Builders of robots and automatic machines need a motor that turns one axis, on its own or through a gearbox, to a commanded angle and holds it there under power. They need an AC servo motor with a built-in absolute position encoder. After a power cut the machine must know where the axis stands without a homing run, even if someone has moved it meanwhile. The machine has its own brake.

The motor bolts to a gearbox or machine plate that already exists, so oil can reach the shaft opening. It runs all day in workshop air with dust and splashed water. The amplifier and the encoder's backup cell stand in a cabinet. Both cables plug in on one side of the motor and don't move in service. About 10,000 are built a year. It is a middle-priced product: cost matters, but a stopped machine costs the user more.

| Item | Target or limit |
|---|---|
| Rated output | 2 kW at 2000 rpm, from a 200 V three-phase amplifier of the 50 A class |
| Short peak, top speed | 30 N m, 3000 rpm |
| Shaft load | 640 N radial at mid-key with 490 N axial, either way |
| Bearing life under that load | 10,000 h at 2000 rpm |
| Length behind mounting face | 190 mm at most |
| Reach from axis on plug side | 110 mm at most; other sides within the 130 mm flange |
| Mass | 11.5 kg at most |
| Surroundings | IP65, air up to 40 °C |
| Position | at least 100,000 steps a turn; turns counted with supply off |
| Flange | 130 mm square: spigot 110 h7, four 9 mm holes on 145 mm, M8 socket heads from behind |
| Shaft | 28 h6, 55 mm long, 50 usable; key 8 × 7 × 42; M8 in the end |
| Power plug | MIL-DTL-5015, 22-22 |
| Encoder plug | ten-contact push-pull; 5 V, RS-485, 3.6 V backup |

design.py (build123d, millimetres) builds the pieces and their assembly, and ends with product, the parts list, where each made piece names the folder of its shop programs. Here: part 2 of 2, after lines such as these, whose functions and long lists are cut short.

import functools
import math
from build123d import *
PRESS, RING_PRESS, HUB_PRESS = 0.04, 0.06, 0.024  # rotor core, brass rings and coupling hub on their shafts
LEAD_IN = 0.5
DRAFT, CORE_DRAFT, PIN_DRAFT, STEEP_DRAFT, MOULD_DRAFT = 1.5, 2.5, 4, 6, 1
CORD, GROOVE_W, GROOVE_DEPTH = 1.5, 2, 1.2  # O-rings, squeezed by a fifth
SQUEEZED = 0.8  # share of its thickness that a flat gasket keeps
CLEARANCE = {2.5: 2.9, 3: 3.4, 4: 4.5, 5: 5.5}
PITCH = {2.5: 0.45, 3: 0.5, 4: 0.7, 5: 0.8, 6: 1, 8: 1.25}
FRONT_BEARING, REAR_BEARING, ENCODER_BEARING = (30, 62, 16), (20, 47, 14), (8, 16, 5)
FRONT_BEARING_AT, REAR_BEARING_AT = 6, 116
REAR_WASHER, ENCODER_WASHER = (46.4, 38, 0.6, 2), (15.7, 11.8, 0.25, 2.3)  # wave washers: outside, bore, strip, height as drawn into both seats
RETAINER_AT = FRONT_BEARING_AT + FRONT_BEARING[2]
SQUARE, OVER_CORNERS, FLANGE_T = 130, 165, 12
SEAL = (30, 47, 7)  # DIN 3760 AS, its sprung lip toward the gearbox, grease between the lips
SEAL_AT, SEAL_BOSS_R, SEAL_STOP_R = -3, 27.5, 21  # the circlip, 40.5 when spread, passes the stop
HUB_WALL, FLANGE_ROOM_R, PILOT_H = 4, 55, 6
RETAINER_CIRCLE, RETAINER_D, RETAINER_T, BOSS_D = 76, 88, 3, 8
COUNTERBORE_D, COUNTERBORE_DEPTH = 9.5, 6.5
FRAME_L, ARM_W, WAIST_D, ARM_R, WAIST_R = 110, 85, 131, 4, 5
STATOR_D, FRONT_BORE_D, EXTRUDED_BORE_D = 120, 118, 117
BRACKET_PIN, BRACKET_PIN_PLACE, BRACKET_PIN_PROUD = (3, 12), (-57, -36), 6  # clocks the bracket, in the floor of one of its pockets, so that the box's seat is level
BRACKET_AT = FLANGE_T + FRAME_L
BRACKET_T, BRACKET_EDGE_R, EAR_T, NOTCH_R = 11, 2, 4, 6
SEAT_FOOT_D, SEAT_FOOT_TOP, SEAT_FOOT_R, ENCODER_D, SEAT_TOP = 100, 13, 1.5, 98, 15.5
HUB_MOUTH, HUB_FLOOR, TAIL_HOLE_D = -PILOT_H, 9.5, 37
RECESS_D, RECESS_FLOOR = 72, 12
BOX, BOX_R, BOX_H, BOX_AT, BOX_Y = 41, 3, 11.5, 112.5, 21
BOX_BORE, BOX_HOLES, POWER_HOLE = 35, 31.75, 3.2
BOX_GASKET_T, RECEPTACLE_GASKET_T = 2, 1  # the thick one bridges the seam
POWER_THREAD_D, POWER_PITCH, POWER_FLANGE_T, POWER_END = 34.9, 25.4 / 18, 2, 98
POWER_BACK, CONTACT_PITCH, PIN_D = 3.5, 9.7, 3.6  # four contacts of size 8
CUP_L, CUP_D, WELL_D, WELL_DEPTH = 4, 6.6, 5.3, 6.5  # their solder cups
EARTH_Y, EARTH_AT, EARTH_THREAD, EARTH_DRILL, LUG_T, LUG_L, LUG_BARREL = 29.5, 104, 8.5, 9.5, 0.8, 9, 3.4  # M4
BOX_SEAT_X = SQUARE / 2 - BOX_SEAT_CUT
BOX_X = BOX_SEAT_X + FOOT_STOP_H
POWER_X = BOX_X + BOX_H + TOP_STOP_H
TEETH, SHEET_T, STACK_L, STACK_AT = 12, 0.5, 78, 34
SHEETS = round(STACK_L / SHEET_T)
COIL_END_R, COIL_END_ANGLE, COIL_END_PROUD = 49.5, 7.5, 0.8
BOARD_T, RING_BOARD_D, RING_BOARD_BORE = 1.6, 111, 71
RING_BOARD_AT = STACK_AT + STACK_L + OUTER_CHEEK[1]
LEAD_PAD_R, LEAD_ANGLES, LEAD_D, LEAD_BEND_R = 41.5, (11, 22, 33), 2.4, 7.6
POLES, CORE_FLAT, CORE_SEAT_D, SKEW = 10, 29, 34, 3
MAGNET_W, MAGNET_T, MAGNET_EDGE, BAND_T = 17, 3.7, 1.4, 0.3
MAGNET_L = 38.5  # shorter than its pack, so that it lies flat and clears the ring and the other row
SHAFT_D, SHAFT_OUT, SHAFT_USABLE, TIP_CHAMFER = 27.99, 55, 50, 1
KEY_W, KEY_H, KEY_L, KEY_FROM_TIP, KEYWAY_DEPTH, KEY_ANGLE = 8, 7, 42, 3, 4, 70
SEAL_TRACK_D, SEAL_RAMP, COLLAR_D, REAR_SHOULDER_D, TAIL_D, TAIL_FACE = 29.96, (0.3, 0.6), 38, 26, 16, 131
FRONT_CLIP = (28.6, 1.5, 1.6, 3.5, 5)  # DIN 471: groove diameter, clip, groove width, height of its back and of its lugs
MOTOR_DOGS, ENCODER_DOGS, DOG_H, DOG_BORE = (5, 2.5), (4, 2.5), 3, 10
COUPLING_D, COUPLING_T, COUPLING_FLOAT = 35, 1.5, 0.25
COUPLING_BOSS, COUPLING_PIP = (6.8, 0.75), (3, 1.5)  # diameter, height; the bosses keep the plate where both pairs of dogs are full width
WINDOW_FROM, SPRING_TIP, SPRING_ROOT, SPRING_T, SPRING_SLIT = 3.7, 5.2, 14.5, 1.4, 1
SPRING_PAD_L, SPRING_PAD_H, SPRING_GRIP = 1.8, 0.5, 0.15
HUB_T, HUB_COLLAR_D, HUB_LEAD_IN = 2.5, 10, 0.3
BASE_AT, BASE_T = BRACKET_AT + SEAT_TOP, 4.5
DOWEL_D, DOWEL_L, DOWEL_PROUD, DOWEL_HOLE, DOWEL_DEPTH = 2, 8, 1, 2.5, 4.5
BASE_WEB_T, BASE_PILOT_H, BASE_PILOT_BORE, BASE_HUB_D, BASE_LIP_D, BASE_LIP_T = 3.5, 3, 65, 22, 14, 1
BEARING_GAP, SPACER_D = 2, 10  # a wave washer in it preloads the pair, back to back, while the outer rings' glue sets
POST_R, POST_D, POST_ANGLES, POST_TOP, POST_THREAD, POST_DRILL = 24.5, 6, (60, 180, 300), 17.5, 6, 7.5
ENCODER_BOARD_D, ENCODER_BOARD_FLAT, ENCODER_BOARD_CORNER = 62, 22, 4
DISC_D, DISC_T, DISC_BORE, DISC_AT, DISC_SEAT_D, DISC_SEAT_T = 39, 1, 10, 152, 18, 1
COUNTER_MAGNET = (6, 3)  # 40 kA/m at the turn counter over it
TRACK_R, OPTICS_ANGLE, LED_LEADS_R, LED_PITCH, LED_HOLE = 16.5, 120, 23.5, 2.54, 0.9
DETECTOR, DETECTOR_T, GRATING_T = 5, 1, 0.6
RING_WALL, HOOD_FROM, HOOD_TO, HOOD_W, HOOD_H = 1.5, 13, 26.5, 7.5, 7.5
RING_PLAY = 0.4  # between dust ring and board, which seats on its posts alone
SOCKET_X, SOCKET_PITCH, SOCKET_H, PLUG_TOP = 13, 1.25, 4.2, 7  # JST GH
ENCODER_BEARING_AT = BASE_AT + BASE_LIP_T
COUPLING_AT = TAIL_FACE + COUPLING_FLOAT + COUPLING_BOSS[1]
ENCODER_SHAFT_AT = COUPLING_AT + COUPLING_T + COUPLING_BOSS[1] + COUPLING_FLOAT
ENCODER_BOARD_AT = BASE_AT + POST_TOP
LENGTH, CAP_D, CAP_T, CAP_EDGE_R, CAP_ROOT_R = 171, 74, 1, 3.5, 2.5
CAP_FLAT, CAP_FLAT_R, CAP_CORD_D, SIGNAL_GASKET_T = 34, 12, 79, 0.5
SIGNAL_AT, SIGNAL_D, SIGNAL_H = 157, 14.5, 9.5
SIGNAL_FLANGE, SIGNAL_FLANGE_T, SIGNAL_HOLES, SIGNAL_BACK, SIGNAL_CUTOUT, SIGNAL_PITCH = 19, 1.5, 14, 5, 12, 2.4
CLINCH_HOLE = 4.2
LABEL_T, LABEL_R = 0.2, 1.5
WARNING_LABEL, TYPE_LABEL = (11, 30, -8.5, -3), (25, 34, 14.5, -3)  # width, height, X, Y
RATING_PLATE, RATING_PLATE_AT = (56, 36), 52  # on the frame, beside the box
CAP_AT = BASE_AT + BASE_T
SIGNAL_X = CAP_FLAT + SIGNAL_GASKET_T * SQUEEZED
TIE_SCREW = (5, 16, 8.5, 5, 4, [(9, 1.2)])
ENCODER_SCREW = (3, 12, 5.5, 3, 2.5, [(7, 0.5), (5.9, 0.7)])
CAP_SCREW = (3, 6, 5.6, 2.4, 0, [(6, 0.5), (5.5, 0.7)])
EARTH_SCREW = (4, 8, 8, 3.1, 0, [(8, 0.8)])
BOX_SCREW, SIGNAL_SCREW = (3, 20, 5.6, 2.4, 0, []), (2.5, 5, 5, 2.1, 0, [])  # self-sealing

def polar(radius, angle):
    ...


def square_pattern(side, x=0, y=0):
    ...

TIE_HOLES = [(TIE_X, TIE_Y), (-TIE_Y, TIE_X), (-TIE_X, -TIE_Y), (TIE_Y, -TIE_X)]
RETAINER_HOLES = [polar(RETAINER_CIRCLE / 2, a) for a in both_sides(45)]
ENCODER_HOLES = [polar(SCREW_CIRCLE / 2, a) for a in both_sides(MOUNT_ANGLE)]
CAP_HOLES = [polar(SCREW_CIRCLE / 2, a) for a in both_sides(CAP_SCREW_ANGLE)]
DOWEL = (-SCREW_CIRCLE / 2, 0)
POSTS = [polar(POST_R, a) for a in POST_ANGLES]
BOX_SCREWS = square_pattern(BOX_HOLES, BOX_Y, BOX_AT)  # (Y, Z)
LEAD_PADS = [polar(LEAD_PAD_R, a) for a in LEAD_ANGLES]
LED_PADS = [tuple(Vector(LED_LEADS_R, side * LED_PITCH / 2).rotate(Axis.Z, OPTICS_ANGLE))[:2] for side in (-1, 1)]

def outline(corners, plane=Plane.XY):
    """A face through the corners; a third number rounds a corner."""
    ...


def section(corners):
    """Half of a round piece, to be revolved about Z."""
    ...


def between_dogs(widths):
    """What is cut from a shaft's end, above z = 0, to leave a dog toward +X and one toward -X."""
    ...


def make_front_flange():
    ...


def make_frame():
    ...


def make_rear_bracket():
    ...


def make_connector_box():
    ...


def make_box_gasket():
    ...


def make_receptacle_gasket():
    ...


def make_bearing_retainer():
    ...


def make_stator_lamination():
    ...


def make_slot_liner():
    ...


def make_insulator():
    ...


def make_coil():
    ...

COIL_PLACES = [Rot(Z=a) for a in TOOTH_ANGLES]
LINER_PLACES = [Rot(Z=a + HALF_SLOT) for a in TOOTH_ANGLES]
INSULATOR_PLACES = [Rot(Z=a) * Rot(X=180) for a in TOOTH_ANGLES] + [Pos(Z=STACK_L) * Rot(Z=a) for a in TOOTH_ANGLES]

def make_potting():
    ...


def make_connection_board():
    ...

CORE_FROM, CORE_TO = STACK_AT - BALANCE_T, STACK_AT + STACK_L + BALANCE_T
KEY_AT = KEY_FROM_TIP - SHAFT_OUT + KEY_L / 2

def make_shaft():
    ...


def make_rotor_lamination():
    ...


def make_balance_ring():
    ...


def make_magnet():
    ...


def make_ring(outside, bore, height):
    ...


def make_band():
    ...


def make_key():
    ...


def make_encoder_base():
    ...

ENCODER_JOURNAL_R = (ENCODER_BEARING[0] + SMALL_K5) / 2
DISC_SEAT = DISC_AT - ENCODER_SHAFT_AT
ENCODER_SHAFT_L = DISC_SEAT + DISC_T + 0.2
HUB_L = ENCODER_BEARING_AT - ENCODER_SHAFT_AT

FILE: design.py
ENCODER_SHOULDER_Z = HUB_L + 2 * ENCODER_BEARING[2] + BEARING_GAP
ENCODER_SHAFT_FRONT = [(ENCODER_JOURNAL_R - 0.3, 0), (ENCODER_JOURNAL_R, 0.3), (ENCODER_JOURNAL_R, ENCODER_SHOULDER_Z), (DISC_BORE / 2, ENCODER_SHOULDER_Z),
                       (DISC_BORE / 2, DISC_SEAT - DISC_SEAT_T), (DISC_SEAT_D / 2, DISC_SEAT - DISC_SEAT_T)]
ENCODER_SHAFT_REAR = [(DISC_BORE / 2 - 0.35, ENCODER_SHAFT_L), (DISC_BORE / 2 - 0.05, ENCODER_SHAFT_L - 0.3), (DISC_BORE / 2 - 0.05, DISC_SEAT), (DISC_SEAT_D / 2, DISC_SEAT)]
MAGNET_POCKET_D = COUNTER_MAGNET[0] + 0.1


def make_encoder_shaft():
    with BuildPart() as shaft:
        revolve(section([(0, 0), *ENCODER_SHAFT_FRONT, *ENCODER_SHAFT_REAR[::-1], (0, ENCODER_SHAFT_L)]), Axis.Z)
        with Locations((0, 0, ENCODER_SHAFT_L)):
            Hole(MAGNET_POCKET_D / 2, COUNTER_MAGNET[1])
    return shaft.part


HUB_BORE_R = ENCODER_JOURNAL_R - HUB_PRESS / 2
HUB_BORE = [(HUB_BORE_R + HUB_LEAD_IN, -HUB_L), (HUB_BORE_R, HUB_LEAD_IN - HUB_L), (HUB_BORE_R, DOG_H)]
HUB_OUTSIDE = [(HUB_COLLAR_D / 2, -HUB_L), (HUB_COLLAR_D / 2, -HUB_T), (TAIL_D / 2, -HUB_T), (TAIL_D / 2, DOG_H)]


def make_coupling_hub():
    with BuildPart() as hub:  # its collar shuts the bearings' inner rings against the shaft's shoulder
        revolve(section([*HUB_OUTSIDE, *HUB_BORE[::-1]]), Axis.Z)
        add(between_dogs(ENCODER_DOGS), mode=Mode.SUBTRACT)
    return hub.part


def coupling_window(width):
    """The window along X for a dog of that width, round its finger as this stands when free."""
    pad, r = width / 2 - SPRING_GRIP, 0.4
    face = pad + SPRING_PAD_H
    back, wall = face + SPRING_T, face + SPRING_T + SPRING_SLIT
    return outline([(WINDOW_FROM, -width / 2, r), (SPRING_ROOT, -width / 2, r), (SPRING_ROOT, face, r), (SPRING_TIP + SPRING_PAD_L + 2 * SPRING_PAD_H, face, r),
                    (SPRING_TIP + SPRING_PAD_L, pad, r), (SPRING_TIP, pad, r), (SPRING_TIP, back, r), (SPRING_ROOT, back, r), (SPRING_ROOT, wall, r),
                    (SPRING_TIP - SPRING_PAD_H, wall, r), (WINDOW_FROM, back, r)])


def make_coupling():
    widths = MOTOR_DOGS[0], ENCODER_DOGS[0], MOTOR_DOGS[1], ENCODER_DOGS[1]
    windows = [Rot(Z=90 * k) * coupling_window(width) for k, width in enumerate(widths)]
    with BuildPart() as plate:
        with BuildSketch():
            Circle(COUPLING_D / 2)
        extrude(amount=COUPLING_T, taper=MOULD_DRAFT)
        for window in windows:
            extrude(window, COUPLING_T, dir=(0, 0, 1), mode=Mode.SUBTRACT)
        front = Plane.XY.reverse()
        for face, (diameter, height) in ((Plane.XY.offset(COUPLING_T), COUPLING_BOSS), (front, COUPLING_BOSS), (front.offset(COUPLING_BOSS[1]), COUPLING_PIP)):
            with BuildSketch(face):
                Circle(diameter / 2)
            extrude(amount=height, taper=STEEP_DRAFT)
    return plate.part


def flatted_circle(diameter, flat, corner, z=0):
    with BuildSketch(Plane.XY.offset(z)) as shape:
        Circle(diameter / 2)
        with Locations((flat, 0)):
            Rectangle(diameter, diameter, align=(Align.MIN, Align.CENTER), mode=Mode.SUBTRACT)
        fillet(shape.vertices().filter_by(lambda v: abs(v.X - flat) < 0.01), corner)
    return shape.sketch


POST_H = POST_TOP - BASE_WEB_T
DUST_RING_H = POST_H - RING_PLAY


def hood_room():
    """The pocket under the dust ring's hood, in which the LED's leads lie."""
    with BuildPart() as room:
        with BuildSketch():
            with Locations(Rot(Z=OPTICS_ANGLE) * Pos((HOOD_FROM + HOOD_TO) / 2)):
                RectangleRounded(HOOD_TO - HOOD_FROM - 2.5, HOOD_W - 2.5, 1)
        extrude(amount=HOOD_H - RING_WALL, taper=MOULD_DRAFT)
        fillet(room.edges().group_by(Axis.Z)[-1], 0.4)
    return room.part


def make_dust_ring():
    with BuildPart() as ring:
        extrude(flatted_circle(ENCODER_BOARD_D, ENCODER_BOARD_FLAT, ENCODER_BOARD_CORNER), DUST_RING_H, taper=MOULD_DRAFT)
        extrude(flatted_circle(ENCODER_BOARD_D - 2 * RING_WALL, ENCODER_BOARD_FLAT - RING_WALL, ENCODER_BOARD_CORNER - RING_WALL, DUST_RING_H), RING_WALL - DUST_RING_H, taper=MOULD_DRAFT, mode=Mode.SUBTRACT)
        fillet(ring.edges().group_by(Axis.Z)[1], 0.6)
        with BuildSketch():
            with Locations(Rot(Z=OPTICS_ANGLE) * Pos((HOOD_FROM + HOOD_TO) / 2)):
                RectangleRounded(HOOD_TO - HOOD_FROM, HOOD_W, 2)
        extrude(amount=HOOD_H, taper=MOULD_DRAFT)
        fillet(ring.edges(Select.NEW).filter_by(lambda e: abs(e.center().Z - RING_WALL) < 0.01), 0.6)
        add(hood_room(), mode=Mode.SUBTRACT)
        Hole(BASE_HUB_D / 2 + 1.4)
        with Locations(*POSTS):
            Hole(POST_D / 2 + 1.5)
        with Locations(polar(TRACK_R, OPTICS_ANGLE)):
            Hole(3.1 / 2)
        with Locations(*LED_PADS):
            Hole(1.2 / 2)
    return ring.part


def make_encoder_board():
    with BuildPart() as board:
        extrude(flatted_circle(ENCODER_BOARD_D, ENCODER_BOARD_FLAT, ENCODER_BOARD_CORNER), BOARD_T)
        with Locations(*POSTS):
            Hole(3.2 / 2)
        with Locations(*LED_PADS):
            Hole(LED_HOLE / 2)
    return board.part


def cap_form(inset):
    """All that lies under the cap's outer skin, or under a skin so much further in."""
    with BuildPart() as form:
        with BuildSketch(Plane.XY.offset(CAP_T - inset)):
            Circle(2 * CAP_D)
        extrude(amount=-10)
        extrude(flatted_circle(CAP_D - 2 * inset, CAP_FLAT - inset, CAP_FLAT_R - inset, CAP_T - inset), LENGTH - CAP_AT - CAP_T)
        fillet(form.edges().group_by(Axis.Z)[-1], CAP_EDGE_R - inset)
        fillet(form.faces().filter_by(Plane.XY).sort_by(Axis.Z)[1].inner_wires()[0].edges(), CAP_ROOT_R + inset)
    return form.part


CAP_SIDE_HOLES = [(SIGNAL_CUTOUT, 0, SIGNAL_AT - CAP_AT)] + [(CLINCH_HOLE, y, z) for y, z in square_pattern(SIGNAL_HOLES, 0, SIGNAL_AT - CAP_AT)]
CAP_FLANGE_HOLES = [(CLEARANCE[3], *p) for p in ENCODER_HOLES + CAP_HOLES]


def make_encoder_cap():
    with BuildPart() as cap:
        add(cap_form(0))
        add(cap_form(CAP_T), mode=Mode.SUBTRACT)
        with BuildSketch():
            Circle(ENCODER_D / 2)
            for diameter, x, y in [*CAP_FLANGE_HOLES, (DOWEL_HOLE, *DOWEL)]:
                with Locations((x, y)):
                    Circle(diameter / 2, mode=Mode.SUBTRACT)
        extrude(amount=LENGTH - CAP_AT + 1, mode=Mode.INTERSECT)
        with BuildSketch(Plane.YZ):
            for diameter, y, z in CAP_SIDE_HOLES:
                with Locations((y, z)):
                    Circle(diameter / 2)
        extrude(amount=CAP_D, mode=Mode.SUBTRACT)
    return cap.part


def make_label(width, height):
    with BuildPart() as label:
        with BuildSketch():
            RectangleRounded(width, height, LABEL_R)
        extrude(amount=LABEL_T)
    return label.part


def make_warning_label():
    return make_label(*WARNING_LABEL[:2])


def make_type_label():
    return make_label(*TYPE_LABEL[:2])


def make_rating_plate():
    return make_label(*RATING_PLATE)


# ---------------------------------------------------------------- bought parts, by their outer sizes


def make_bearing_ring(size, inner):
    bore, outside, width = size
    split_r, edge = (bore + 0.32 * (outside - bore)) / 2, 0.3
    race_r = (outside - 0.25 * (outside - bore)) / 2
    raceway = lambda r: [(r, 0.3 * width), (r - 0.12 * width, 0.5 * width, 0.25 * width), (r, 0.7 * width)]
    corners = ([(bore / 2, 0), (split_r, 0), *raceway(split_r), (split_r, width), (bore / 2, width)] if inner else
               [(split_r + 0.1, edge), (race_r, edge), (race_r, 0), (outside / 2, 0), (outside / 2, width), (race_r, width), (race_r, width - edge),
                (split_r + 0.1, width - edge), *raceway(split_r + 0.1)[::-1]])
    with BuildPart() as ring:
        revolve(section(corners), Axis.Z)
    return ring.part


def make_screw(thread, length, head_d, head_h, key, washers=()):
    """A socket head screw, or a pan head with a cross recess if it has no key; z = 0 bears on the work."""
    with BuildPart() as screw:
        seat = 0
        for diameter, thickness in washers:
            with BuildSketch(Plane.XY.offset(seat)):
                Circle(diameter / 2)
            extrude(amount=thickness)
            seat += thickness
        tip, top, r = seat - length, seat + head_h, thread / 2
        revolve(section([(0, tip), (0.76 * r, tip), (r, tip + 0.24 * r), (r, seat), (head_d / 2, seat), (head_d / 2, top, (0.1 if key else 0.55) * head_h), (0, top)]), Axis.Z)
        with BuildSketch(Plane.XY.offset(top)):
            if key:
                RegularPolygon(key / 2, 6, major_radius=False)
            else:
                Rectangle(0.9 * thread, 0.22 * thread)
                Rectangle(0.22 * thread, 0.9 * thread)
        extrude(amount=-0.55 * head_h, mode=Mode.SUBTRACT)
    return screw.part


def make_countersunk_screw(thread, length, key):
    r, head_r = thread / 2, 1.12 * thread
    with BuildPart() as screw:
        revolve(section([(0, -length), (0.8 * r, -length), (r, 0.2 * r - length), (r, r - head_r), (head_r, 0), (0, 0)]), Axis.Z)
        with BuildSketch():
            RegularPolygon(key / 2, 6, major_radius=False)
        extrude(amount=-0.44 * thread, mode=Mode.SUBTRACT)
    return screw.part


def make_spring_pin(diameter, length):
    with BuildPart() as pin:  # as it sits in its hole; free, it is 0.3 to 0.5 larger
        add(make_pin(diameter + PRESS, length))
        Hole(0.3 * diameter)
        Box(diameter, 0.1 * diameter, length, align=(Align.MAX, Align.CENTER, Align.MIN), mode=Mode.SUBTRACT)
    return pin.part


def make_circlip(groove_d, thickness, back, lug):
    r = groove_d / 2
    with BuildPart() as clip:
        with BuildSketch():
            with Locations((-back / 4, 0)):
                Circle(r + 0.75 * back)
            with PolarLocations(r + lug / 2, 2, -math.degrees(0.85 * back / r), math.degrees(3.4 * back / r)):
                Circle(lug / 2)
                Circle(lug / 5, mode=Mode.SUBTRACT)
            Circle(r, mode=Mode.SUBTRACT)
            Rectangle(groove_d, 0.7 * back, align=(Align.MIN, Align.CENTER), mode=Mode.SUBTRACT)
        extrude(amount=thickness)
    return clip.part


def make_wave_washer(outside, bore, thickness, height):
    waves = 3
    wave = lambda r, k: (*polar(r, 10 * k), (height - thickness) * (1 + math.cos(math.radians(10 * k * waves))) / 2)
    rims = [Edge.make_spline([Vector(wave(d / 2, k)) for k in range(36)], periodic=True) for d in (bore, outside)]
    with BuildPart() as washer:
        add(Solid.extrude(Face.make_surface_from_curves(*rims), (0, 0, thickness)))
    return washer.part


def make_lip_seal():
    shaft_r, r, width = SEAL[0] / 2, SEAL[1] / 2, SEAL[2]
    with BuildPart() as seal:
        revolve(section([(shaft_r + 0.05, 0), (r, 0), (r, width), (r - 1.6, width), (r - 1.6, 1.6), (shaft_r + 2.2, 1.6), (shaft_r + 1.8, 3.2), (shaft_r + 3, 4),
                         (shaft_r + 3, 5.8), (shaft_r + 0.8, 5.8), (shaft_r - 0.2, 4.8), (shaft_r + 0.9, 2.4), (shaft_r + 0.05, 0.5)]), Axis.Z)
    return seal.part


def make_o_ring(bore):
    with BuildPart() as ring:
        Torus((bore + CORD) / 2, CORD / 2)
    return ring.part


def make_pin(diameter, length):
    with BuildPart() as pin:
        with BuildSketch():
            Circle(diameter / 2)
        extrude(amount=length)
        chamfer(pin.edges().filter_by(GeomType.CIRCLE), 0.2)
    return pin.part


def make_clinch_nut():
    with BuildPart() as nut:
        revolve(section([(1.25, -0.9), (CLINCH_HOLE / 2, -0.9), (CLINCH_HOLE / 2, 0), (3.15, 0), (3.15, 1.5), (1.25, 1.5)]), Axis.Z)
    return nut.part


CONTACTS = square_pattern(CONTACT_PITCH)
INSERT_D, INSERT_TOP = 29, 4


def make_power_shell():
    height, r = POWER_END - POWER_X, POWER_THREAD_D / 2
    with BuildPart() as shell:
        with BuildSketch():
            RectangleRounded(BOX, BOX, BOX_R)
            with Locations(*square_pattern(BOX_HOLES)):
                Circle(POWER_HOLE / 2, mode=Mode.SUBTRACT)
        extrude(amount=POWER_FLANGE_T)
        crests = [(r - 0.7 * (k % 2 == 0), height - k * POWER_PITCH / 2) for k in range(23)]
        revolve(section([(0, height), *crests, (r - 1.5, POWER_FLANGE_T + 1), (r - 1.5, -POWER_BACK), (0, -POWER_BACK)]), Axis.Z)
        Hole(INSERT_D / 2)
        with BuildSketch(Plane.XY.offset(INSERT_TOP)):  # key
            with Locations((0, INSERT_D / 2)):
                Rectangle(2.4, 2)
        extrude(amount=height - INSERT_TOP - 1)
    return shell.part


def make_power_insert():
    with BuildPart() as insert:
        with BuildSketch(Plane.XY.offset(-POWER_BACK)):
            Circle(INSERT_D / 2)
            with Locations(*CONTACTS):
                Circle(PIN_D / 2, mode=Mode.SUBTRACT)
        extrude(amount=POWER_BACK + INSERT_TOP)
        with BuildSketch():
            with Locations(*CONTACTS):
                Circle(CUP_D / 2)
        extrude(amount=-POWER_BACK, mode=Mode.SUBTRACT)
    return insert.part


def make_power_contact():
    r, cup, tip = PIN_D / 2, -POWER_BACK - CUP_L, POWER_END - POWER_X - 3
    with BuildPart() as contact:
        revolve(section([(0, cup + WELL_DEPTH), (WELL_D / 2, cup + WELL_DEPTH), (WELL_D / 2, cup), (CUP_D / 2, cup), (CUP_D / 2, 0), (r, 0), (r, tip, 1.5), (0, tip)]), Axis.Z)
    return contact.part


SIGNAL_CONTACTS = [((k - (count - 1) / 2) * SIGNAL_PITCH, row * SIGNAL_PITCH) for row, count in ((1, 3), (0, 4), (-1, 3)) for k in range(count)]


def signal_flange():
    with BuildSketch() as flange:
        RectangleRounded(SIGNAL_FLANGE, SIGNAL_FLANGE, 2.5)
        with Locations(*square_pattern(SIGNAL_HOLES)):
            Circle(2.7 / 2, mode=Mode.SUBTRACT)
    return flange.sketch


def make_signal_receptacle():
    r, back_r = SIGNAL_D / 2, SIGNAL_CUTOUT / 2 - 0.2
    with BuildPart() as receptacle:
        extrude(signal_flange(), SIGNAL_FLANGE_T)
        revolve(section([(0, -SIGNAL_BACK), (back_r, -SIGNAL_BACK), (back_r, 0), (r, 0), (r, 4), (r - 0.6, 4), (r - 0.6, 5.5), (r, 6), (r, SIGNAL_H, 0.5),
                         (r - 1.4, SIGNAL_H), (r - 1.4, 2), (0, 2)]), Axis.Z)
        with BuildSketch(Plane.XY.offset(2)):
            with Locations(*SIGNAL_CONTACTS):
                Circle(0.4)
            with Locations((0, r - 1.4)):  # key
                Rectangle(1.5, 1.4)
        extrude(amount=5)
    return receptacle.part


def make_signal_gasket():
    with BuildPart() as gasket:
        extrude(signal_flange(), SIGNAL_GASKET_T)
        Hole(SIGNAL_CUTOUT / 2)
    return gasket.part


def make_earth_lug():
    with BuildPart() as lug:
        with BuildSketch():
            Circle(4)
            Rectangle(LUG_L, 3, align=(Align.MAX, Align.CENTER))
            Circle(4.3 / 2, mode=Mode.SUBTRACT)
        extrude(amount=LUG_T)
        with BuildSketch(Plane.YZ.offset(-LUG_L)):
            with Locations((0, LUG_BARREL / 2 + 0.1)):
                Circle(LUG_BARREL / 2)
        extrude(amount=4.5)
    return lug.part


def make_led():
    low, lead = -2, 0.5
    high = POST_H + BOARD_T + 1 - (HOOD_H - RING_WALL - 1)
    with BuildPart() as led:
        revolve(section([(0, 0), (1.9, 0), (1.9, 1), (1.5, 1), (1.5, 5.2, 1.4), (0, 5.2)]), Axis.Z)
        a, b, h = 0, LED_LEADS_R - TRACK_R, lead / 2
        formed = [(a - h, 0), (a - h, low - h), (b + h, low - h), (b + h, high), (b - h, high), (b - h, low + h), (a + h, low + h), (a + h, 0)]
        for side in (-1, 1):
            extrude(outline(formed, Plane.XZ.offset(side * LED_PITCH / 2)), h, both=True)
    return led.part


def make_plate(side, thickness):
    with BuildPart() as plate:
        Box(side, side, thickness, align=(Align.CENTER, Align.CENTER, Align.MIN))
    return plate.part


def make_harness_socket():
    with BuildPart() as socket:
        Box(4.25, 12, SOCKET_H, align=(Align.CENTER, Align.CENTER, Align.MIN))
        with BuildSketch(Plane.XY.offset(1)):
            Rectangle(2.7, 10.1)
            Rectangle(2.2, 4.1, align=(Align.MIN, Align.CENTER))
        extrude(amount=SOCKET_H, mode=Mode.SUBTRACT)
    return socket.part


def make_harness_plug():
    with BuildPart() as plug:
        with BuildSketch(Plane.XY.offset(1)):
            Rectangle(2.6, 10)
            Rectangle(2.1, 4, align=(Align.MIN, Align.CENTER))  # latch and key
        extrude(amount=PLUG_TOP - 1)
    return plug.part


if __name__ == "__main__":
    motor = Location(Plane.YZ.shift_origin((0, 0, SQUARE / 2)))

    def at(z, x=0, y=0, turn=0, flip=False):
        return motor * Pos(x, y, z) * Rot(Z=turn) * Rot(X=180 * flip)

    def rotor(z, turn=0, flip=False):
        return at(z, turn=KEY_ANGLE + turn, flip=flip)

    def side(x, y=BOX_Y, z=BOX_AT, flip=False):
        return motor * Location(Plane.YZ.offset(x)) * Pos(y, z) * Rot(X=180 * flip)

    def point(x, y, z):
        return [z, x, y + SQUARE / 2]

    def way(x, y, z):
        return [z, x, y]

    stator_lamination, rotor_lamination, magnet, balance_ring = make_stator_lamination(), make_rotor_lamination(), make_magnet(), make_balance_ring()
    tie_screw, encoder_screw, cap_screw = make_screw(*TIE_SCREW), make_screw(*ENCODER_SCREW), make_screw(*CAP_SCREW)
    retainer_screw, box_screw, signal_screw = make_countersunk_screw(4, 10, 2.5), make_screw(*BOX_SCREW), make_screw(*SIGNAL_SCREW)
    small_inner, small_outer = make_bearing_ring(ENCODER_BEARING, True), make_bearing_ring(ENCODER_BEARING, False)
    contact, clinch_nut = make_power_contact(), make_clinch_nut()
    turned_over = [k < SHEETS / 2 for k in range(SHEETS)]
    magnet_places = [(middle - MAGNET_L / 2, skew + k * 360 / POLES) for middle, skew in ((STACK_L / 4, SKEW / 2), (3 * STACK_L / 4, -SKEW / 2)) for k in range(POLES)]
    bite = (1 - SQUEEZED) / 2
    small_bearings = [ENCODER_BEARING_AT + k * (ENCODER_BEARING[2] + BEARING_GAP) for k in range(2)]
    optics = polar(TRACK_R, OPTICS_ANGLE)
    board_top = ENCODER_BOARD_AT + BOARD_T
    front_cord = FRONT_BORE_D - 2 * CORD
    rear_gap_at, small_gap_at = (REAR_BEARING_AT + REAR_BEARING[2] + BRACKET_AT + HUB_FLOOR) / 2, ENCODER_BEARING_AT + ENCODER_BEARING[2]

    assembly = Compound(children=[
        at(FLANGE_T) * make_frame(),  # Frame-1
        at(0) * make_front_flange(),  # Front flange-1
        at(BRACKET_AT) * make_rear_bracket(),  # Rear bracket-1
        *[at(COUNTERBORE_DEPTH, x, y, flip=True) * tie_screw for x, y in TIE_HOLES],  # Housing screw
        *[at(BRACKET_AT + EAR_T, x, y) * tie_screw for x, y in TIE_HOLES],  # Housing screw
        at(FLANGE_T + PILOT_H / 2) * make_o_ring(front_cord),  # Front O-ring-1
        at(BRACKET_AT + BRACKET_PIN_PROUD - BRACKET_PIN[1], *BRACKET_PIN_PLACE) * make_spring_pin(*BRACKET_PIN),  # Bracket pin-1
        at(SEAL_AT + SEAL[2], flip=True) * make_lip_seal(),  # Lip seal-1
        at(FRONT_BEARING_AT) * make_bearing_ring(FRONT_BEARING, False),  # Front bearing outer-1
        at(RETAINER_AT) * make_bearing_retainer(),  # Bearing retainer-1
        *[at(RETAINER_AT + RETAINER_T, x, y) * retainer_screw for x, y in RETAINER_HOLES],  # Retainer screw
        at(REAR_BEARING_AT) * make_bearing_ring(REAR_BEARING, False),  # Rear bearing outer-1
        at(rear_gap_at - REAR_WASHER[3] / 2) * make_wave_washer(*REAR_WASHER),  # Wave washer-1
        *[at(STACK_AT + k * SHEET_T) * stator_lamination for k in range(SHEETS)],  # Stator lamination
        *[at(STACK_AT) * place * make_slot_liner() for place in LINER_PLACES],  # Slot liner
        *[at(STACK_AT) * place * make_insulator() for place in INSULATOR_PLACES],  # Insulator
        *[at(STACK_AT) * place * make_coil() for place in COIL_PLACES],  # Stator coil
        at(STACK_AT) * make_potting(),  # Potting-1
        at(RING_BOARD_AT) * make_connection_board(),  # Connection board-1
        rotor(0) * make_shaft(),  # Shaft-1
        rotor(0) * Location(Plane.YZ.offset(SHAFT_D / 2 - KEYWAY_DEPTH)) * Pos(0, KEY_AT) * make_key(),  # Key-1
        rotor(FRONT_BEARING_AT) * make_bearing_ring(FRONT_BEARING, True),  # Front bearing inner-1
        rotor(FRONT_BEARING_AT - FRONT_CLIP[1]) * make_circlip(*FRONT_CLIP[:2], *FRONT_CLIP[3:]),  # Front circlip-1
        rotor(REAR_BEARING_AT) * make_bearing_ring(REAR_BEARING, True),  # Rear bearing inner-1
        rotor(STACK_AT, flip=True) * balance_ring,  # Balance ring-1
        rotor(STACK_AT + STACK_L) * balance_ring,  # Balance ring-2
        *[rotor(STACK_AT + (k + over) * SHEET_T, flip=over) * rotor_lamination for k, over in enumerate(turned_over)],  # Rotor lamination
        *[rotor(STACK_AT + z, turn) * Pos(CORE_FLAT) * magnet for z, turn in magnet_places],  # Rotor magnet
        rotor(CORE_FROM + LEAD_IN) * make_band(),  # Rotor band-1
        rotor(COUPLING_AT) * make_coupling(),  # Coupling-1
        rotor(ENCODER_SHAFT_AT, 90, flip=True) * make_coupling_hub(),  # Coupling hub-1
        rotor(ENCODER_SHAFT_AT) * make_encoder_shaft(),  # Encoder shaft-1
        rotor(small_gap_at) * make_ring(SPACER_D, ENCODER_BEARING[0] + 0.1, BEARING_GAP),  # Bearing spacer-1
        at(small_gap_at + (BEARING_GAP - ENCODER_WASHER[3]) / 2) * make_wave_washer(*ENCODER_WASHER),  # Preload washer-1
        *[rotor(z) * small_inner for z in small_bearings],  # Encoder bearing inner
        *[at(z) * small_outer for z in small_bearings],  # Encoder bearing outer
        rotor(DISC_AT) * make_ring(DISC_D, DISC_BORE, DISC_T),  # Code disc-1
        rotor(ENCODER_SHAFT_AT + ENCODER_SHAFT_L - COUNTER_MAGNET[1]) * make_pin(*COUNTER_MAGNET),  # Counter magnet-1
        at(BASE_AT) * make_encoder_base(),  # Encoder base-1
        at(BASE_AT - GROOVE_DEPTH / 2) * make_o_ring(RECESS_D),  # Encoder O-ring-1
        at(BASE_AT + BASE_T + DOWEL_PROUD - DOWEL_L, *DOWEL) * make_spring_pin(DOWEL_D, DOWEL_L),  # Dowel-1
        at(BASE_AT + BASE_WEB_T) * make_dust_ring(),  # Dust ring-1
        at(BASE_AT + BASE_WEB_T + HOOD_H - RING_WALL - 1, *optics, OPTICS_ANGLE) * make_led(),  # Encoder LED-1
        at(ENCODER_BOARD_AT) * make_encoder_board(),  # Encoder board-1
        at(ENCODER_BOARD_AT - DETECTOR_T, *optics, OPTICS_ANGLE) * make_plate(DETECTOR, DETECTOR_T),  # Photodetector-1
        at(ENCODER_BOARD_AT - DETECTOR_T - GRATING_T, *optics, OPTICS_ANGLE) * make_plate(DETECTOR - 1, GRATING_T),  # Grating-1
        *[at(board_top, x, y) * cap_screw for x, y in POSTS],  # Board screw
        at(board_top, SOCKET_X) * make_harness_socket(),  # Harness socket-1
        at(board_top, SOCKET_X) * make_harness_plug(),  # Harness plug-1
        at(CAP_AT - GROOVE_DEPTH / 2) * make_o_ring(CAP_CORD_D),  # Cap O-ring-1
        at(CAP_AT) * make_encoder_cap(),  # Encoder cap-1
        *[at(CAP_AT + CAP_T, x, y) * encoder_screw for x, y in ENCODER_HOLES],  # Encoder screw
        *[at(CAP_AT + CAP_T, x, y) * cap_screw for x, y in CAP_HOLES],  # Cap screw
        at(LENGTH, *WARNING_LABEL[2:]) * make_warning_label(),  # Warning label-1
        at(LENGTH, *TYPE_LABEL[2:]) * make_type_label(),  # Type label-1
        side(SQUARE / 2, 0, RATING_PLATE_AT) * make_rating_plate(),  # Rating plate-1
        side(CAP_FLAT - bite * SIGNAL_GASKET_T, 0, SIGNAL_AT) * make_signal_gasket(),  # Signal gasket-1
        side(SIGNAL_X, 0, SIGNAL_AT) * make_signal_receptacle(),  # Signal receptacle-1
        *[side(CAP_FLAT - CAP_T, y, z, flip=True) * clinch_nut for y, z in square_pattern(SIGNAL_HOLES, 0, SIGNAL_AT)],  # Clinch nut
        *[side(SIGNAL_X + SIGNAL_FLANGE_T, y, z) * signal_screw for y, z in square_pattern(SIGNAL_HOLES, 0, SIGNAL_AT)],  # Signal screw

        side(BOX_SEAT_X, EARTH_Y, EARTH_AT) * make_earth_lug(),  # Earth lug-1
        side(BOX_SEAT_X + LUG_T, EARTH_Y, EARTH_AT) * make_screw(*EARTH_SCREW),  # Earth screw-1
        side(BOX_SEAT_X - bite * BOX_GASKET_T) * make_box_gasket(),  # Box gasket-1
        side(BOX_X + BOX_H - bite * RECEPTACLE_GASKET_T) * make_receptacle_gasket(),  # Receptacle gasket-1
        side(BOX_X) * make_connector_box(),  # Connector box-1
        side(POWER_X) * make_power_shell(),  # Power receptacle-1
        side(POWER_X) * make_power_insert(),  # Power insert-1
        *[side(POWER_X, BOX_Y + u, BOX_AT + v) * contact for u, v in CONTACTS],  # Power contact
        *[side(POWER_X + POWER_FLANGE_T, y, z) * box_screw for y, z in BOX_SCREWS],  # Box screw
    ])

    def copies(name, first, last=None):
        return [f"{name}-{k}" for k in (range(first, last + 1) if last else range(1, first + 1))]

    def made(material, finish):
        return {"material": material, "finish": finish}

    def screw(name, size):
        thread, length, *_, washers = size
        reach = length - sum(t for _, t in washers)
        return {"bought": name, "material": "steel", "finish": "blackened steel", "threads": [{"male": True, "d": thread, "pitch": PITCH[thread], "from": [0, 0, 0], "to": [0, 0, -reach]}]}

    def put(names, direction=None, travel=None):
        return {"put": [names] if isinstance(names, str) else names, **({"from": direction, "travel": travel} if direction else {})}

    REAR, FRONT, OUTWARD, INWARD = [1, 0, 0], [-1, 0, 0], [0, 1, 0], [0, -1, 0]
    stator_sheets, rotor_sheets = copies("Stator lamination", SHEETS), copies("Rotor lamination", SHEETS)
    coils, liners, insulators, magnets = copies("Stator coil", TEETH), copies("Slot liner", TEETH), copies("Insulator", 2 * TEETH), copies("Rotor magnet", 2 * POLES)
    packs, contacts = (rotor_sheets[:SHEETS // 2], rotor_sheets[SHEETS // 2:]), copies("Power contact", len(CONTACTS))
    power_receptacle = "MIL-DTL-5015 box receptacle 22-22P, waterproof, 4 pins of size 8, 46 A 500 V"
    front_bearing = "sealed ball bearing 6206-2RS, 30 x 62 x 16"

    pieces = {
        "Frame": made("aluminium 6063-T6", "black paint"),
        "Front flange": made("aluminium A380", "black paint"),
        "Rear bracket": made("aluminium A380", "black paint"),
        "Connector box": made("aluminium A380", "black paint"),
        "Box gasket": made("rubber NBR", "black rubber"),
        "Receptacle gasket": made("rubber NBR", "black rubber"),
        "Bearing retainer": made("structural steel S355", "zinc steel"),
        "Stator lamination": made("electrical steel M400-50A", "steel"),  # EN 10106, fully processed, C5 insulation on both sides
        "Rotor lamination": made("electrical steel M400-50A", "steel"),
        "Insulator": made("PBT-GF30 V0", "#e8e0c8 plastic"),
        "Connection board": made("FR4", "green plastic"),
        "Shaft": made("steel C45", "steel"),
        "Balance ring": made("brass C360", "brass"),
        "Coupling": {**made("PPS-GF40", "brown plastic"), "flexible": True},  # a spring plate, whose fingers keep their force at 90 C
        "Coupling hub": made("stainless steel 303", "stainless steel"),
        "Encoder base": made("aluminium A380", "aluminium"),
        "Encoder shaft": made("stainless steel 303", "stainless steel"),
        "Dust ring": made("PC V0", "black plastic"),
        "Encoder board": made("FR4", "green plastic"),
        "Encoder cap": made("steel DC01", "black paint"),
        "Warning label": made("PET", "#d8b830 plastic"),
        "Type label": made("PET", "#d4d6e0 plastic"),
        "Rating plate": made("PET", "#d4d6e0 plastic"),
    }
    for name, piece in pieces.items():
        piece["folder"] = name.lower().replace(" ", "_")
    pieces |= {
        "Stator coil": {"bought": "enamelled copper winding wire 1 mm, 200 C, 50 turns, 0.22 ohm", "material": "copper", "finish": "copper", "grams": 73},
        "Slot liner": {"bought": "aramid insulating paper 0.25 mm, class F", "material": "card", "finish": "#e6dcb4 plastic", "grams": 1.1},
        "Potting": {"bought": "filled epoxy potting resin, class F", "material": "resin", "finish": "grey plastic", "grams": 330},  # with what soaks in between the turns
        "Rotor magnet": {"bought": f"sintered NdFeB segment magnet N42SH, {MAGNET_L} x {MAGNET_W} x {MAGNET_T}", "material": "steel", "finish": "nickel", "grams": 14.6},
        "Rotor band": {"bought": "glass fibre banding tape, epoxy impregnated, 0.3 mm", "material": "fabric", "finish": "#d9cf9e plastic", "grams": 9},
        "Key": {"bought": "parallel key DIN 6885 A 8 x 7 x 42", "material": "steel C45", "finish": "steel"},
        "Front bearing inner": {"bought": front_bearing, "material": "bearing steel 100Cr6", "finish": "steel", "grams": 60},
        "Front bearing outer": {"bought": front_bearing, "material": "bearing steel 100Cr6", "finish": "steel", "grams": 140},
        "Rear bearing inner": {"bought": "BEARING 6204", "grams": 32},
        "Rear bearing outer": {"bought": "BEARING 6204", "grams": 74},
        "Encoder bearing inner": {"bought": "BEARING 688"},
        "Encoder bearing outer": {"bought": "BEARING 688"},
        "Front circlip": {"bought": "circlip DIN 471 30 x 1.5", "material": "spring steel", "finish": "blackened steel", "flexible": True},
        "Bearing spacer": {"bought": "ground spacer ring 8 x 10 x 2", "material": "stainless steel 303", "finish": "stainless steel"},
        "Preload washer": {"bought": "wave spring washer for a 16 mm bearing, 2.3 high, 18 N at 2", "material": "spring steel", "finish": "blackened steel", "flexible": True},
        "Wave washer": {"bought": "wave spring washer for a 47 mm bearing, 3 high, 150 N at 1.5", "material": "spring steel", "finish": "blackened steel", "flexible": True},
        "Lip seal": {"bought": "radial shaft seal DIN 3760 AS 30 x 47 x 7 NBR, greased", "material": "rubber NBR", "finish": "black rubber", "grams": 14},
        "Front O-ring": {"bought": f"ORING {front_cord:g}x{CORD}"},
        "Encoder O-ring": {"bought": f"ORING {RECESS_D}x{CORD}"},
        "Cap O-ring": {"bought": f"ORING {CAP_CORD_D}x{CORD}"},
        "Housing screw": screw("socket head sems screw M5 x 16, captive spring washer", TIE_SCREW),
        "Encoder screw": screw("socket head sems screw M3 x 12, captive spring and plain washers", ENCODER_SCREW),
        "Cap screw": screw("pan head sems screw M3 x 6, captive spring and plain washers", CAP_SCREW),
        "Retainer screw": {"bought": "ISO10642 M4x10", "finish": "blackened steel"},  # with a locking patch
        "Box screw": screw("self-sealing pan head screw M3 x 20, locking patch", BOX_SCREW),
        "Board screw": screw("pan head sems screw M3 x 6, captive spring and plain washers", CAP_SCREW),
        "Signal screw": screw("self-sealing pan head screw M2.5 x 5, locking patch", SIGNAL_SCREW),
        "Earth screw": {**screw("pan head sems screw M4 x 8, captive toothed washer", EARTH_SCREW), "finish": "zinc steel"},
        "Clinch nut": {"bought": "CLINCH M2.5"},
        "Dowel": {"bought": "slotted spring pin ISO 8752 2 x 8", "material": "spring steel", "finish": "blackened steel"},
        "Bracket pin": {"bought": "slotted spring pin ISO 8752 3 x 12", "material": "spring steel", "finish": "blackened steel"},
        "Counter magnet": {"bought": "sintered NdFeB disc magnet N35SH, 6 x 3, magnetised across its diameter, to 150 C", "material": "steel", "finish": "nickel", "grams": 0.64},
        "Code disc": {"bought": "chrome on glass code disc 39 mm, three nonius tracks, 17 bit", "material": "glass", "finish": "clear", "grams": 2.8},
        "Grating": {"bought": "chrome on glass index grating 4 x 4", "material": "glass", "finish": "clear", "grams": 0.03},
        "Photodetector": {"bought": "photodiode array chip for optical encoders, 5 x 5, 3.3 V, to 110 C", "material": "bakelite", "finish": "black plastic", "grams": 0.1},
        "Encoder LED": {"bought": "infrared LED 3 mm, 850 nm, 20 mA, to 100 C, formed leads", "material": "acrylic", "finish": "clear", "grams": 0.2},
        "Harness socket": {"bought": "JST GH header BM07B-GHS-TBT, 7 poles, 1 A, to 105 C", "material": "PA6", "finish": "#eee8d0 plastic", "grams": 0.3},
        "Harness plug": {"bought": "JST GH plug GHR-07V-S, 7 poles, 1 A, to 105 C", "material": "PA6", "finish": "white plastic", "grams": 0.2},
        "Signal receptacle": {"bought": "push-pull flange receptacle JN2 type, 10 pins, 3 A, IP67", "material": "PBT-GF30", "finish": "black plastic", "grams": 6},
        "Signal gasket": {"bought": "flange gasket for a JN2 receptacle, NBR 0.5 mm", "material": "rubber NBR", "finish": "black rubber"},
        "Power receptacle": {"bought": power_receptacle, "material": "aluminium 6061-T6", "finish": "#33373c paint", "grams": 26},
        "Power insert": {"bought": power_receptacle, "material": "PBT-GF30", "finish": "black plastic", "grams": 7},
        "Power contact": {"bought": power_receptacle, "material": "brass C360", "finish": "silver", "grams": 2.4},
        "Earth lug": {"bought": "crimp ring terminal M4, 2 mm2", "material": "copper", "finish": "tin", "grams": 0.7},
    }

    turning = ["Shaft-1", "Key-1", "Front bearing inner-1", "Front circlip-1", "Rear bearing inner-1", *copies("Balance ring", 2), *rotor_sheets, *magnets, "Rotor band-1",
               "Coupling-1", "Coupling hub-1", "Encoder shaft-1", "Bearing spacer-1", *copies("Encoder bearing inner", 2), "Code disc-1", "Counter magnet-1"]

    joins = [
        *[[sheet, "Frame-1", "press"] for sheet in stator_sheets],  # the potted stack is shrunk into the heated frame as one
        *[[sheet, following, "press"] for pack in (stator_sheets, *packs) for sheet, following in zip(pack, pack[1:])],  # the die presses the pegs into the next sheet's pits
        *[[sheet, "Shaft-1", "press"] for sheet in (*rotor_sheets, *copies("Balance ring", 2))],
        *[[name, rotor_sheets[SHEETS // 4 + SHEETS // 2 * (k // POLES)], "glue"] for k, name in enumerate(magnets)],
        *[[name, "Potting-1", "glue"] for name in (*coils, *liners, *insulators, stator_sheets[0], stator_sheets[-1])],  # cast in the resin
        *[[coil, "Connection board-1", "solder"] for coil in coils],
        ["Rotor band-1", "Rotor magnet-1", "tie"],  # wound wet over all the magnets and both rings, and cured
        ["Bracket pin-1", "Frame-1", "press"],
        ["Rear bracket-1", "Frame-1", "glue"],  # flange sealant, which closes the seam all round and parts again; the screws hold
        ["Key-1", "Shaft-1", "press"], ["Front bearing inner-1", "Shaft-1", "press"], ["Rear bearing inner-1", "Shaft-1", "press"],
        ["Lip seal-1", "Front flange-1", "press"],  # its rubber rim is 0.3 larger when free
        ["Coupling-1", "Shaft-1", "clamp"], ["Coupling-1", "Coupling hub-1", "clamp"],  # by its fingers; each dog slides along its window
        ["Coupling hub-1", "Encoder shaft-1", "press"],
        *[[ring, "Encoder shaft-1", "press"] for ring in copies("Encoder bearing inner", 2)],
        *[[ring, "Encoder base-1", "glue"] for ring in copies("Encoder bearing outer", 2)],
        ["Code disc-1", "Encoder shaft-1", "glue"], ["Counter magnet-1", "Encoder shaft-1", "glue"],
        ["Dowel-1", "Encoder base-1", "press"], ["Dust ring-1", "Encoder base-1", "glue"],
        ["Encoder LED-1", "Dust ring-1", "glue"], ["Encoder LED-1", "Encoder board-1", "solder"],
        ["Photodetector-1", "Encoder board-1", "solder"], ["Grating-1", "Photodetector-1", "glue"],
        ["Harness socket-1", "Encoder board-1", "solder"],
        ["Harness plug-1", "Harness socket-1", "press"],  # held by its own latch
        *[[nut, "Encoder cap-1", "press"] for nut in copies("Clinch nut", 4)],  # clinched into the sheet
        ["Power insert-1", "Power receptacle-1", "press"], *[[pin, "Power insert-1", "press"] for pin in contacts],  # sold as one
        ["Warning label-1", "Encoder cap-1", "glue"], ["Type label-1", "Encoder cap-1", "glue"], ["Rating plate-1", "Frame-1", "glue"],
    ]

    order = [
        put("Frame-1"),
        {"group": "stator", "steps": [
            put(stator_sheets[0]), *[put(sheet, REAR, 1) for sheet in stator_sheets[1:]],
            put(liners, REAR, STACK_L + 5), put(insulators[:TEETH], FRONT, 10), put(insulators[TEETH:], REAR, 10),
            {"put": coils, "in_place": "wound"}, put("Connection board-1", REAR, 10), {"put": ["Potting-1"], "in_place": "poured"}]},
        put("@stator", REAR, FRAME_L), put("Bracket pin-1", REAR, 10),
        {"group": "rotor", "steps": [
            put("Shaft-1"), put("Balance ring-1", REAR, FRAME_L),
            *[step for name, pack in zip(("front pack", "rear pack"), packs)
              for step in ({"group": name, "steps": [put(pack[0]), *[put(sheet, REAR, 1) for sheet in pack[1:]]]}, put(f"@{name}", REAR, FRAME_L))],
            put("Balance ring-2", REAR, 30),
            *[put(name, way(*polar(1, KEY_ANGLE + turn), 0), 3) for name, (_, turn) in zip(magnets, magnet_places)], {"put": ["Rotor band-1"], "in_place": "wound"},
            put(["Rear bearing inner-1", "Rear bearing outer-1"], REAR, 25),
            # The front bearing is locked in the flange first, away from the magnets; a sleeve through the seal's bore then presses its inner ring on
            {"group": "flange", "steps": [put("Front flange-1"), put("Front O-ring-1", REAR, 15), put(["Front bearing inner-1", "Front bearing outer-1"], REAR, 25),
                                          put("Bearing retainer-1", REAR, 10), put(copies("Retainer screw", 4), REAR, 15)]},
            put("@flange", FRONT, 90), put("Front circlip-1", FRONT, 70), put("Lip seal-1", FRONT, 70)]},
        put("@rotor", FRONT, 140), put(copies("Housing screw", 4), FRONT, 30),
        # The receptacle comes with its leads, through box and gaskets; they are laid in the frame's notch and soldered to the board while the rear is open
        put("Earth lug-1", OUTWARD, 10), put("Earth screw-1", OUTWARD, 15),
        put("Box gasket-1", OUTWARD, 10), put("Connector box-1", OUTWARD, 10), put("Receptacle gasket-1", OUTWARD, 10),
        put(["Power receptacle-1", "Power insert-1", *contacts], OUTWARD, 15),
        {"group": "bracket", "steps": [put("Rear bracket-1"), put("Wave washer-1", FRONT, 25)]},
        put("@bracket", REAR, 30), put(copies("Housing screw", 5, 8), REAR, 25), put(copies("Box screw", 4), OUTWARD, 40),
        put("Coupling-1", REAR, 15),
        {"group": "encoder", "steps": [
            put("Encoder base-1"), put("Dowel-1", REAR, 12), put("Encoder O-ring-1", FRONT, 8),
            {"group": "lamp", "steps": [put("Dust ring-1"), put("Encoder LED-1", FRONT, 20)]}, put("@lamp", REAR, 20),
            {"group": "spindle", "steps": [put("Encoder shaft-1"), put(["Encoder bearing inner-2", "Encoder bearing outer-2"], FRONT, 20), put("Bearing spacer-1", FRONT, 15),
                                           put("Preload washer-1", FRONT, 15), put(["Encoder bearing inner-1", "Encoder bearing outer-1"], FRONT, 15)]},
            put("@spindle", REAR, 25), put("Coupling hub-1", FRONT, 10), put("Code disc-1", REAR, 5), put("Counter magnet-1", REAR, 6),
            {"group": "board", "steps": [put("Encoder board-1"), put("Photodetector-1", FRONT, 5), put("Grating-1", FRONT, 5), put("Harness socket-1", REAR, 5)]},
            put("@board", REAR, 10), put(copies("Board screw", 3), REAR, 12), put("Harness plug-1", REAR, 8), put("Cap O-ring-1", REAR, 30),
            {"group": "cap", "steps": [put("Encoder cap-1"), put(copies("Clinch nut", 4), INWARD, 5), put("Signal gasket-1", OUTWARD, 5),
                                       put("Signal receptacle-1", OUTWARD, 10), put(copies("Signal screw", 4), OUTWARD, 15)]},
            put("@cap", REAR, 35), put(copies("Cap screw", 4), REAR, 35)]},
        # The hub, open from below, and the motor's shaft are turned to the same angle beforehand; the dogs' lead-ins take up 4 degrees
        put("@encoder", REAR, 15), put(copies("Encoder screw", 4), REAR, 45),
        put("Key-1", way(*polar(1, KEY_ANGLE), 0), 10), put(["Warning label-1", "Type label-1"], REAR, 5), put("Rating plate-1", OUTWARD, 5),
    ]

    def wire(diameter, colour, *stops):
        return {"d": diameter, "finish": f"{colour} plastic", "through": [["housing", point(*p), way(*d)] for p, d in stops]}

    def bow(x, y, radius, angle, sense, height, slope=0):
        """A stop on a circle about (x, y), and its tangent."""
        (u, v), (du, dv) = polar(radius, angle), polar(1, angle + 90 * sense)
        return (x + u, y + v, height), (du, dv, slope)

    def in_box(stop):
        return tuple((height, y, z) for y, z, height in stop)

    def bend(start, heading, toward, angle=90):
        """The stops at the middle and the end of a bend in a power lead."""
        start, heading, toward = Vector(start), Vector(heading).normalized(), Vector(toward).normalized()
        turns = [math.radians(angle * share) for share in (0.5, 1)]
        return [(tuple(start + (heading * math.sin(t) + toward * (1 - math.cos(t))) * LEAD_BEND_R), tuple(heading * math.cos(t) + toward * math.sin(t))) for t in turns]

    # Supply rails; the amplifier and the backup cell stand in the cabinet, with fuses, overload protection and safe torque off
    #   U, V, W  200 V, 11 A; 31 A at peak torque, 34 A when hot: power receptacle (46 A) > three 2 mm2 ETFE leads > connection board > twelve coils in star
    #   earth    power receptacle > 2 mm2 lead > ring lug on its own screw in the frame
    #   5 V      0.1 A: signal receptacle > harness > encoder board (3.3 V regulator, LED, detector, controller, turn counter, line driver)
    #   3.6 V    10 uA: signal receptacle > harness > resistor and diode > turn counter, which counts to 12000 rpm on it
    #   data     RS-485 pair, 2.5 Mbit/s, and the shield: encoder board > harness > signal receptacle
    pad_z = RING_BOARD_AT + BOARD_T + LEAD_D / 2
    lead_z, floor_x, mouth_x = pad_z + COIL_END_PROUD + 0.5, BOX_SEAT_X + LEAD_D / 2 + 0.2, POWER_X - POWER_BACK - CUP_L
    well_x, X = mouth_x + WELL_DEPTH - LEAD_D / 2, Vector(1, 0, 0)
    upper_rear, lower_rear, lower_front, upper_front = square_pattern(CONTACT_PITCH, BOX_Y, BOX_AT)
    cables = []

    # Each phase lead runs from its pad between the coil ends, steps forward through the window in two bends, and enters its cup along the axis
    for colour, pad, y, cup in zip(("red", "white", "black"), LEAD_PADS, (lower_rear[0], BOX_Y + 0.5, upper_rear[0]), (lower_rear, lower_front, upper_rear)):
        step = Vector(0, cup[0] - y, cup[1] - lead_z)
        angle = math.degrees(math.acos(max(1 - step.length / (2 * LEAD_BEND_R), 0)))
        run = LEAD_BEND_R * math.sin(math.radians(angle))
        start, end = Vector(floor_x - run, y, lead_z), Vector(floor_x + run, *cup)
        first, second = bend(start, X, step, angle), [(p, tuple(-Vector(d))) for p, d in bend(end, -X, -step, angle)[::-1]]
        chord = start - Vector(*pad, pad_z)
        stops = [((*pad, pad_z), tuple(2 * chord.dot(X) / chord.length**2 * chord - X)), (tuple(start), tuple(X)), *first, *second[angle < 90:], (tuple(end), tuple(X)), ((well_x, *cup), tuple(X))]
        if pad == LEAD_PADS[1]:  # the middle one comes onto its line in one bend, and so passes beside a clipped wire end
            rise = Vector(0, chord.Y, chord.Z)
            sweep = math.acos(1 - rise.length / LEAD_BEND_R)
            lane = Vector(pad[0] + LEAD_BEND_R * math.sin(sweep), y, lead_z)
            stops[:1] = [*[(p, tuple(-Vector(d))) for p, d in bend(lane, -X, -rise, math.degrees(sweep))[::-1]], (tuple(lane), tuple(X))]
        cables.append(wire(LEAD_D, colour, *stops))

    # The earth lead goes once round the box's floor, so that its lug is screwed down with the box held aside, and it is the last to come taut
    loop = [((BOX_SEAT_X + LUG_BARREL / 2 + 0.1, EARTH_Y - LUG_L, EARTH_AT), (0, -1, 0))]
    last_z = upper_front[1] + math.sqrt(2) * LEAD_BEND_R
    for y, z, angles in ((lower_front[0], EARTH_AT + LEAD_BEND_R, (270, 225, 180)), (lower_rear[0], last_z, (180, 135, 90)), (upper_front[0], last_z, (90, 45, 0, -45))):
        loop += [in_box(bow(y, z, LEAD_BEND_R, a, -1, floor_x)) for a in angles]
    cables.append(wire(LEAD_D, "green", *loop, *bend(*loop[-1], X), ((well_x, *upper_front), tuple(X))))

    # The harness lies in a loop over the board, so that it is plugged with the cap held beside the base
    crown, turn_r, turn_x = board_top + PLUG_TOP + 3.6, 10, -8
    for k, ((y, z), colour) in enumerate(zip(sorted(SIGNAL_CONTACTS[:7], reverse=True), ("red", "black", "brown", "blue", "pink", "purple", "grey"))):
        pole, start = (k - 3) * SOCKET_PITCH, SIGNAL_X - SIGNAL_BACK
        cables.append(wire(
            0.9, colour, ((start, y, SIGNAL_AT + z), (-1, 0, 0)), ((start - 5.5, y + 1.5, SIGNAL_AT + z + 4.5), (-0.45, 0.45, 1)),
            ((start - 8 - pole / 2, turn_r + 1, crown - 1), (-0.2, 1, 0.15)), ((SOCKET_X - 3, 2 * turn_r - pole, crown), (-1, 0, 0)),
            *[bow(turn_x, turn_r, turn_r - pole, a, 1, crown) for a in (90, 180, 270)],
            ((SOCKET_X - 3.6, pole, crown), (1, 0, 0)), ((SOCKET_X, pole, board_top + PLUG_TOP), (0, 0, -1))))

    product = {
        "name": "AC servo motor, 130 mm flange, 2 kW, with absolute encoder",
        "yearly": 10000,
        "pieces": pieces,
        "bodies": {"housing": ["Frame-1"], "rotor": turning},
        "joins": joins,
        "joints": [{"name": "shaft", "type": "hinge", "on": "housing", "moves": "rotor", "at": point(0, 0, RETAINER_AT), "axis": [1, 0, 0]}],
        "drives": [{"joint": "shaft", "by": ["Stator coil-1", "Rotor magnet-1"], "rated": 9.55, "peak": 30, "speed": 18000, "brake": False}],
        "tools": [{"on": "Shaft-1", "at": point(0, 0, KEY_AT), "payload_kg": 65}],  # the shaft's radial rating of 640 N
        "cables": cables,
        "order": order,
        "show": [{"move": {"shaft": 90}, "seconds": 0.8}, {"move": {"shaft": -180}, "seconds": 1.2}, {"move": {"shaft": 1080}, "seconds": 2.5, "steady": True}, {"move": {"shaft": 0}, "seconds": 1.5}],
        "mounted": ["Front flange-1"],
        "stands": False,
        "spec": {"grams": 10280, "size": [LENGTH + SHAFT_OUT, SQUARE / 2 + POWER_END, SQUARE], "volts": 200, "watts": 2000, "ip": 65,
                 "mates": [["Front flange-1", "PCD 145"], ["Shaft-1", "M8"]],
                 "loads": [{"joint": "shaft", "newton_metres": 30}, {"on": "Shaft-1", "newtons": 640, "way": [0, 0, -1], "at": point(0, 0, KEY_AT)},
                           {"on": "Shaft-1", "newtons": 490, "way": [1, 0, 0], "at": point(0, 0, -SHAFT_OUT)}]},
    }
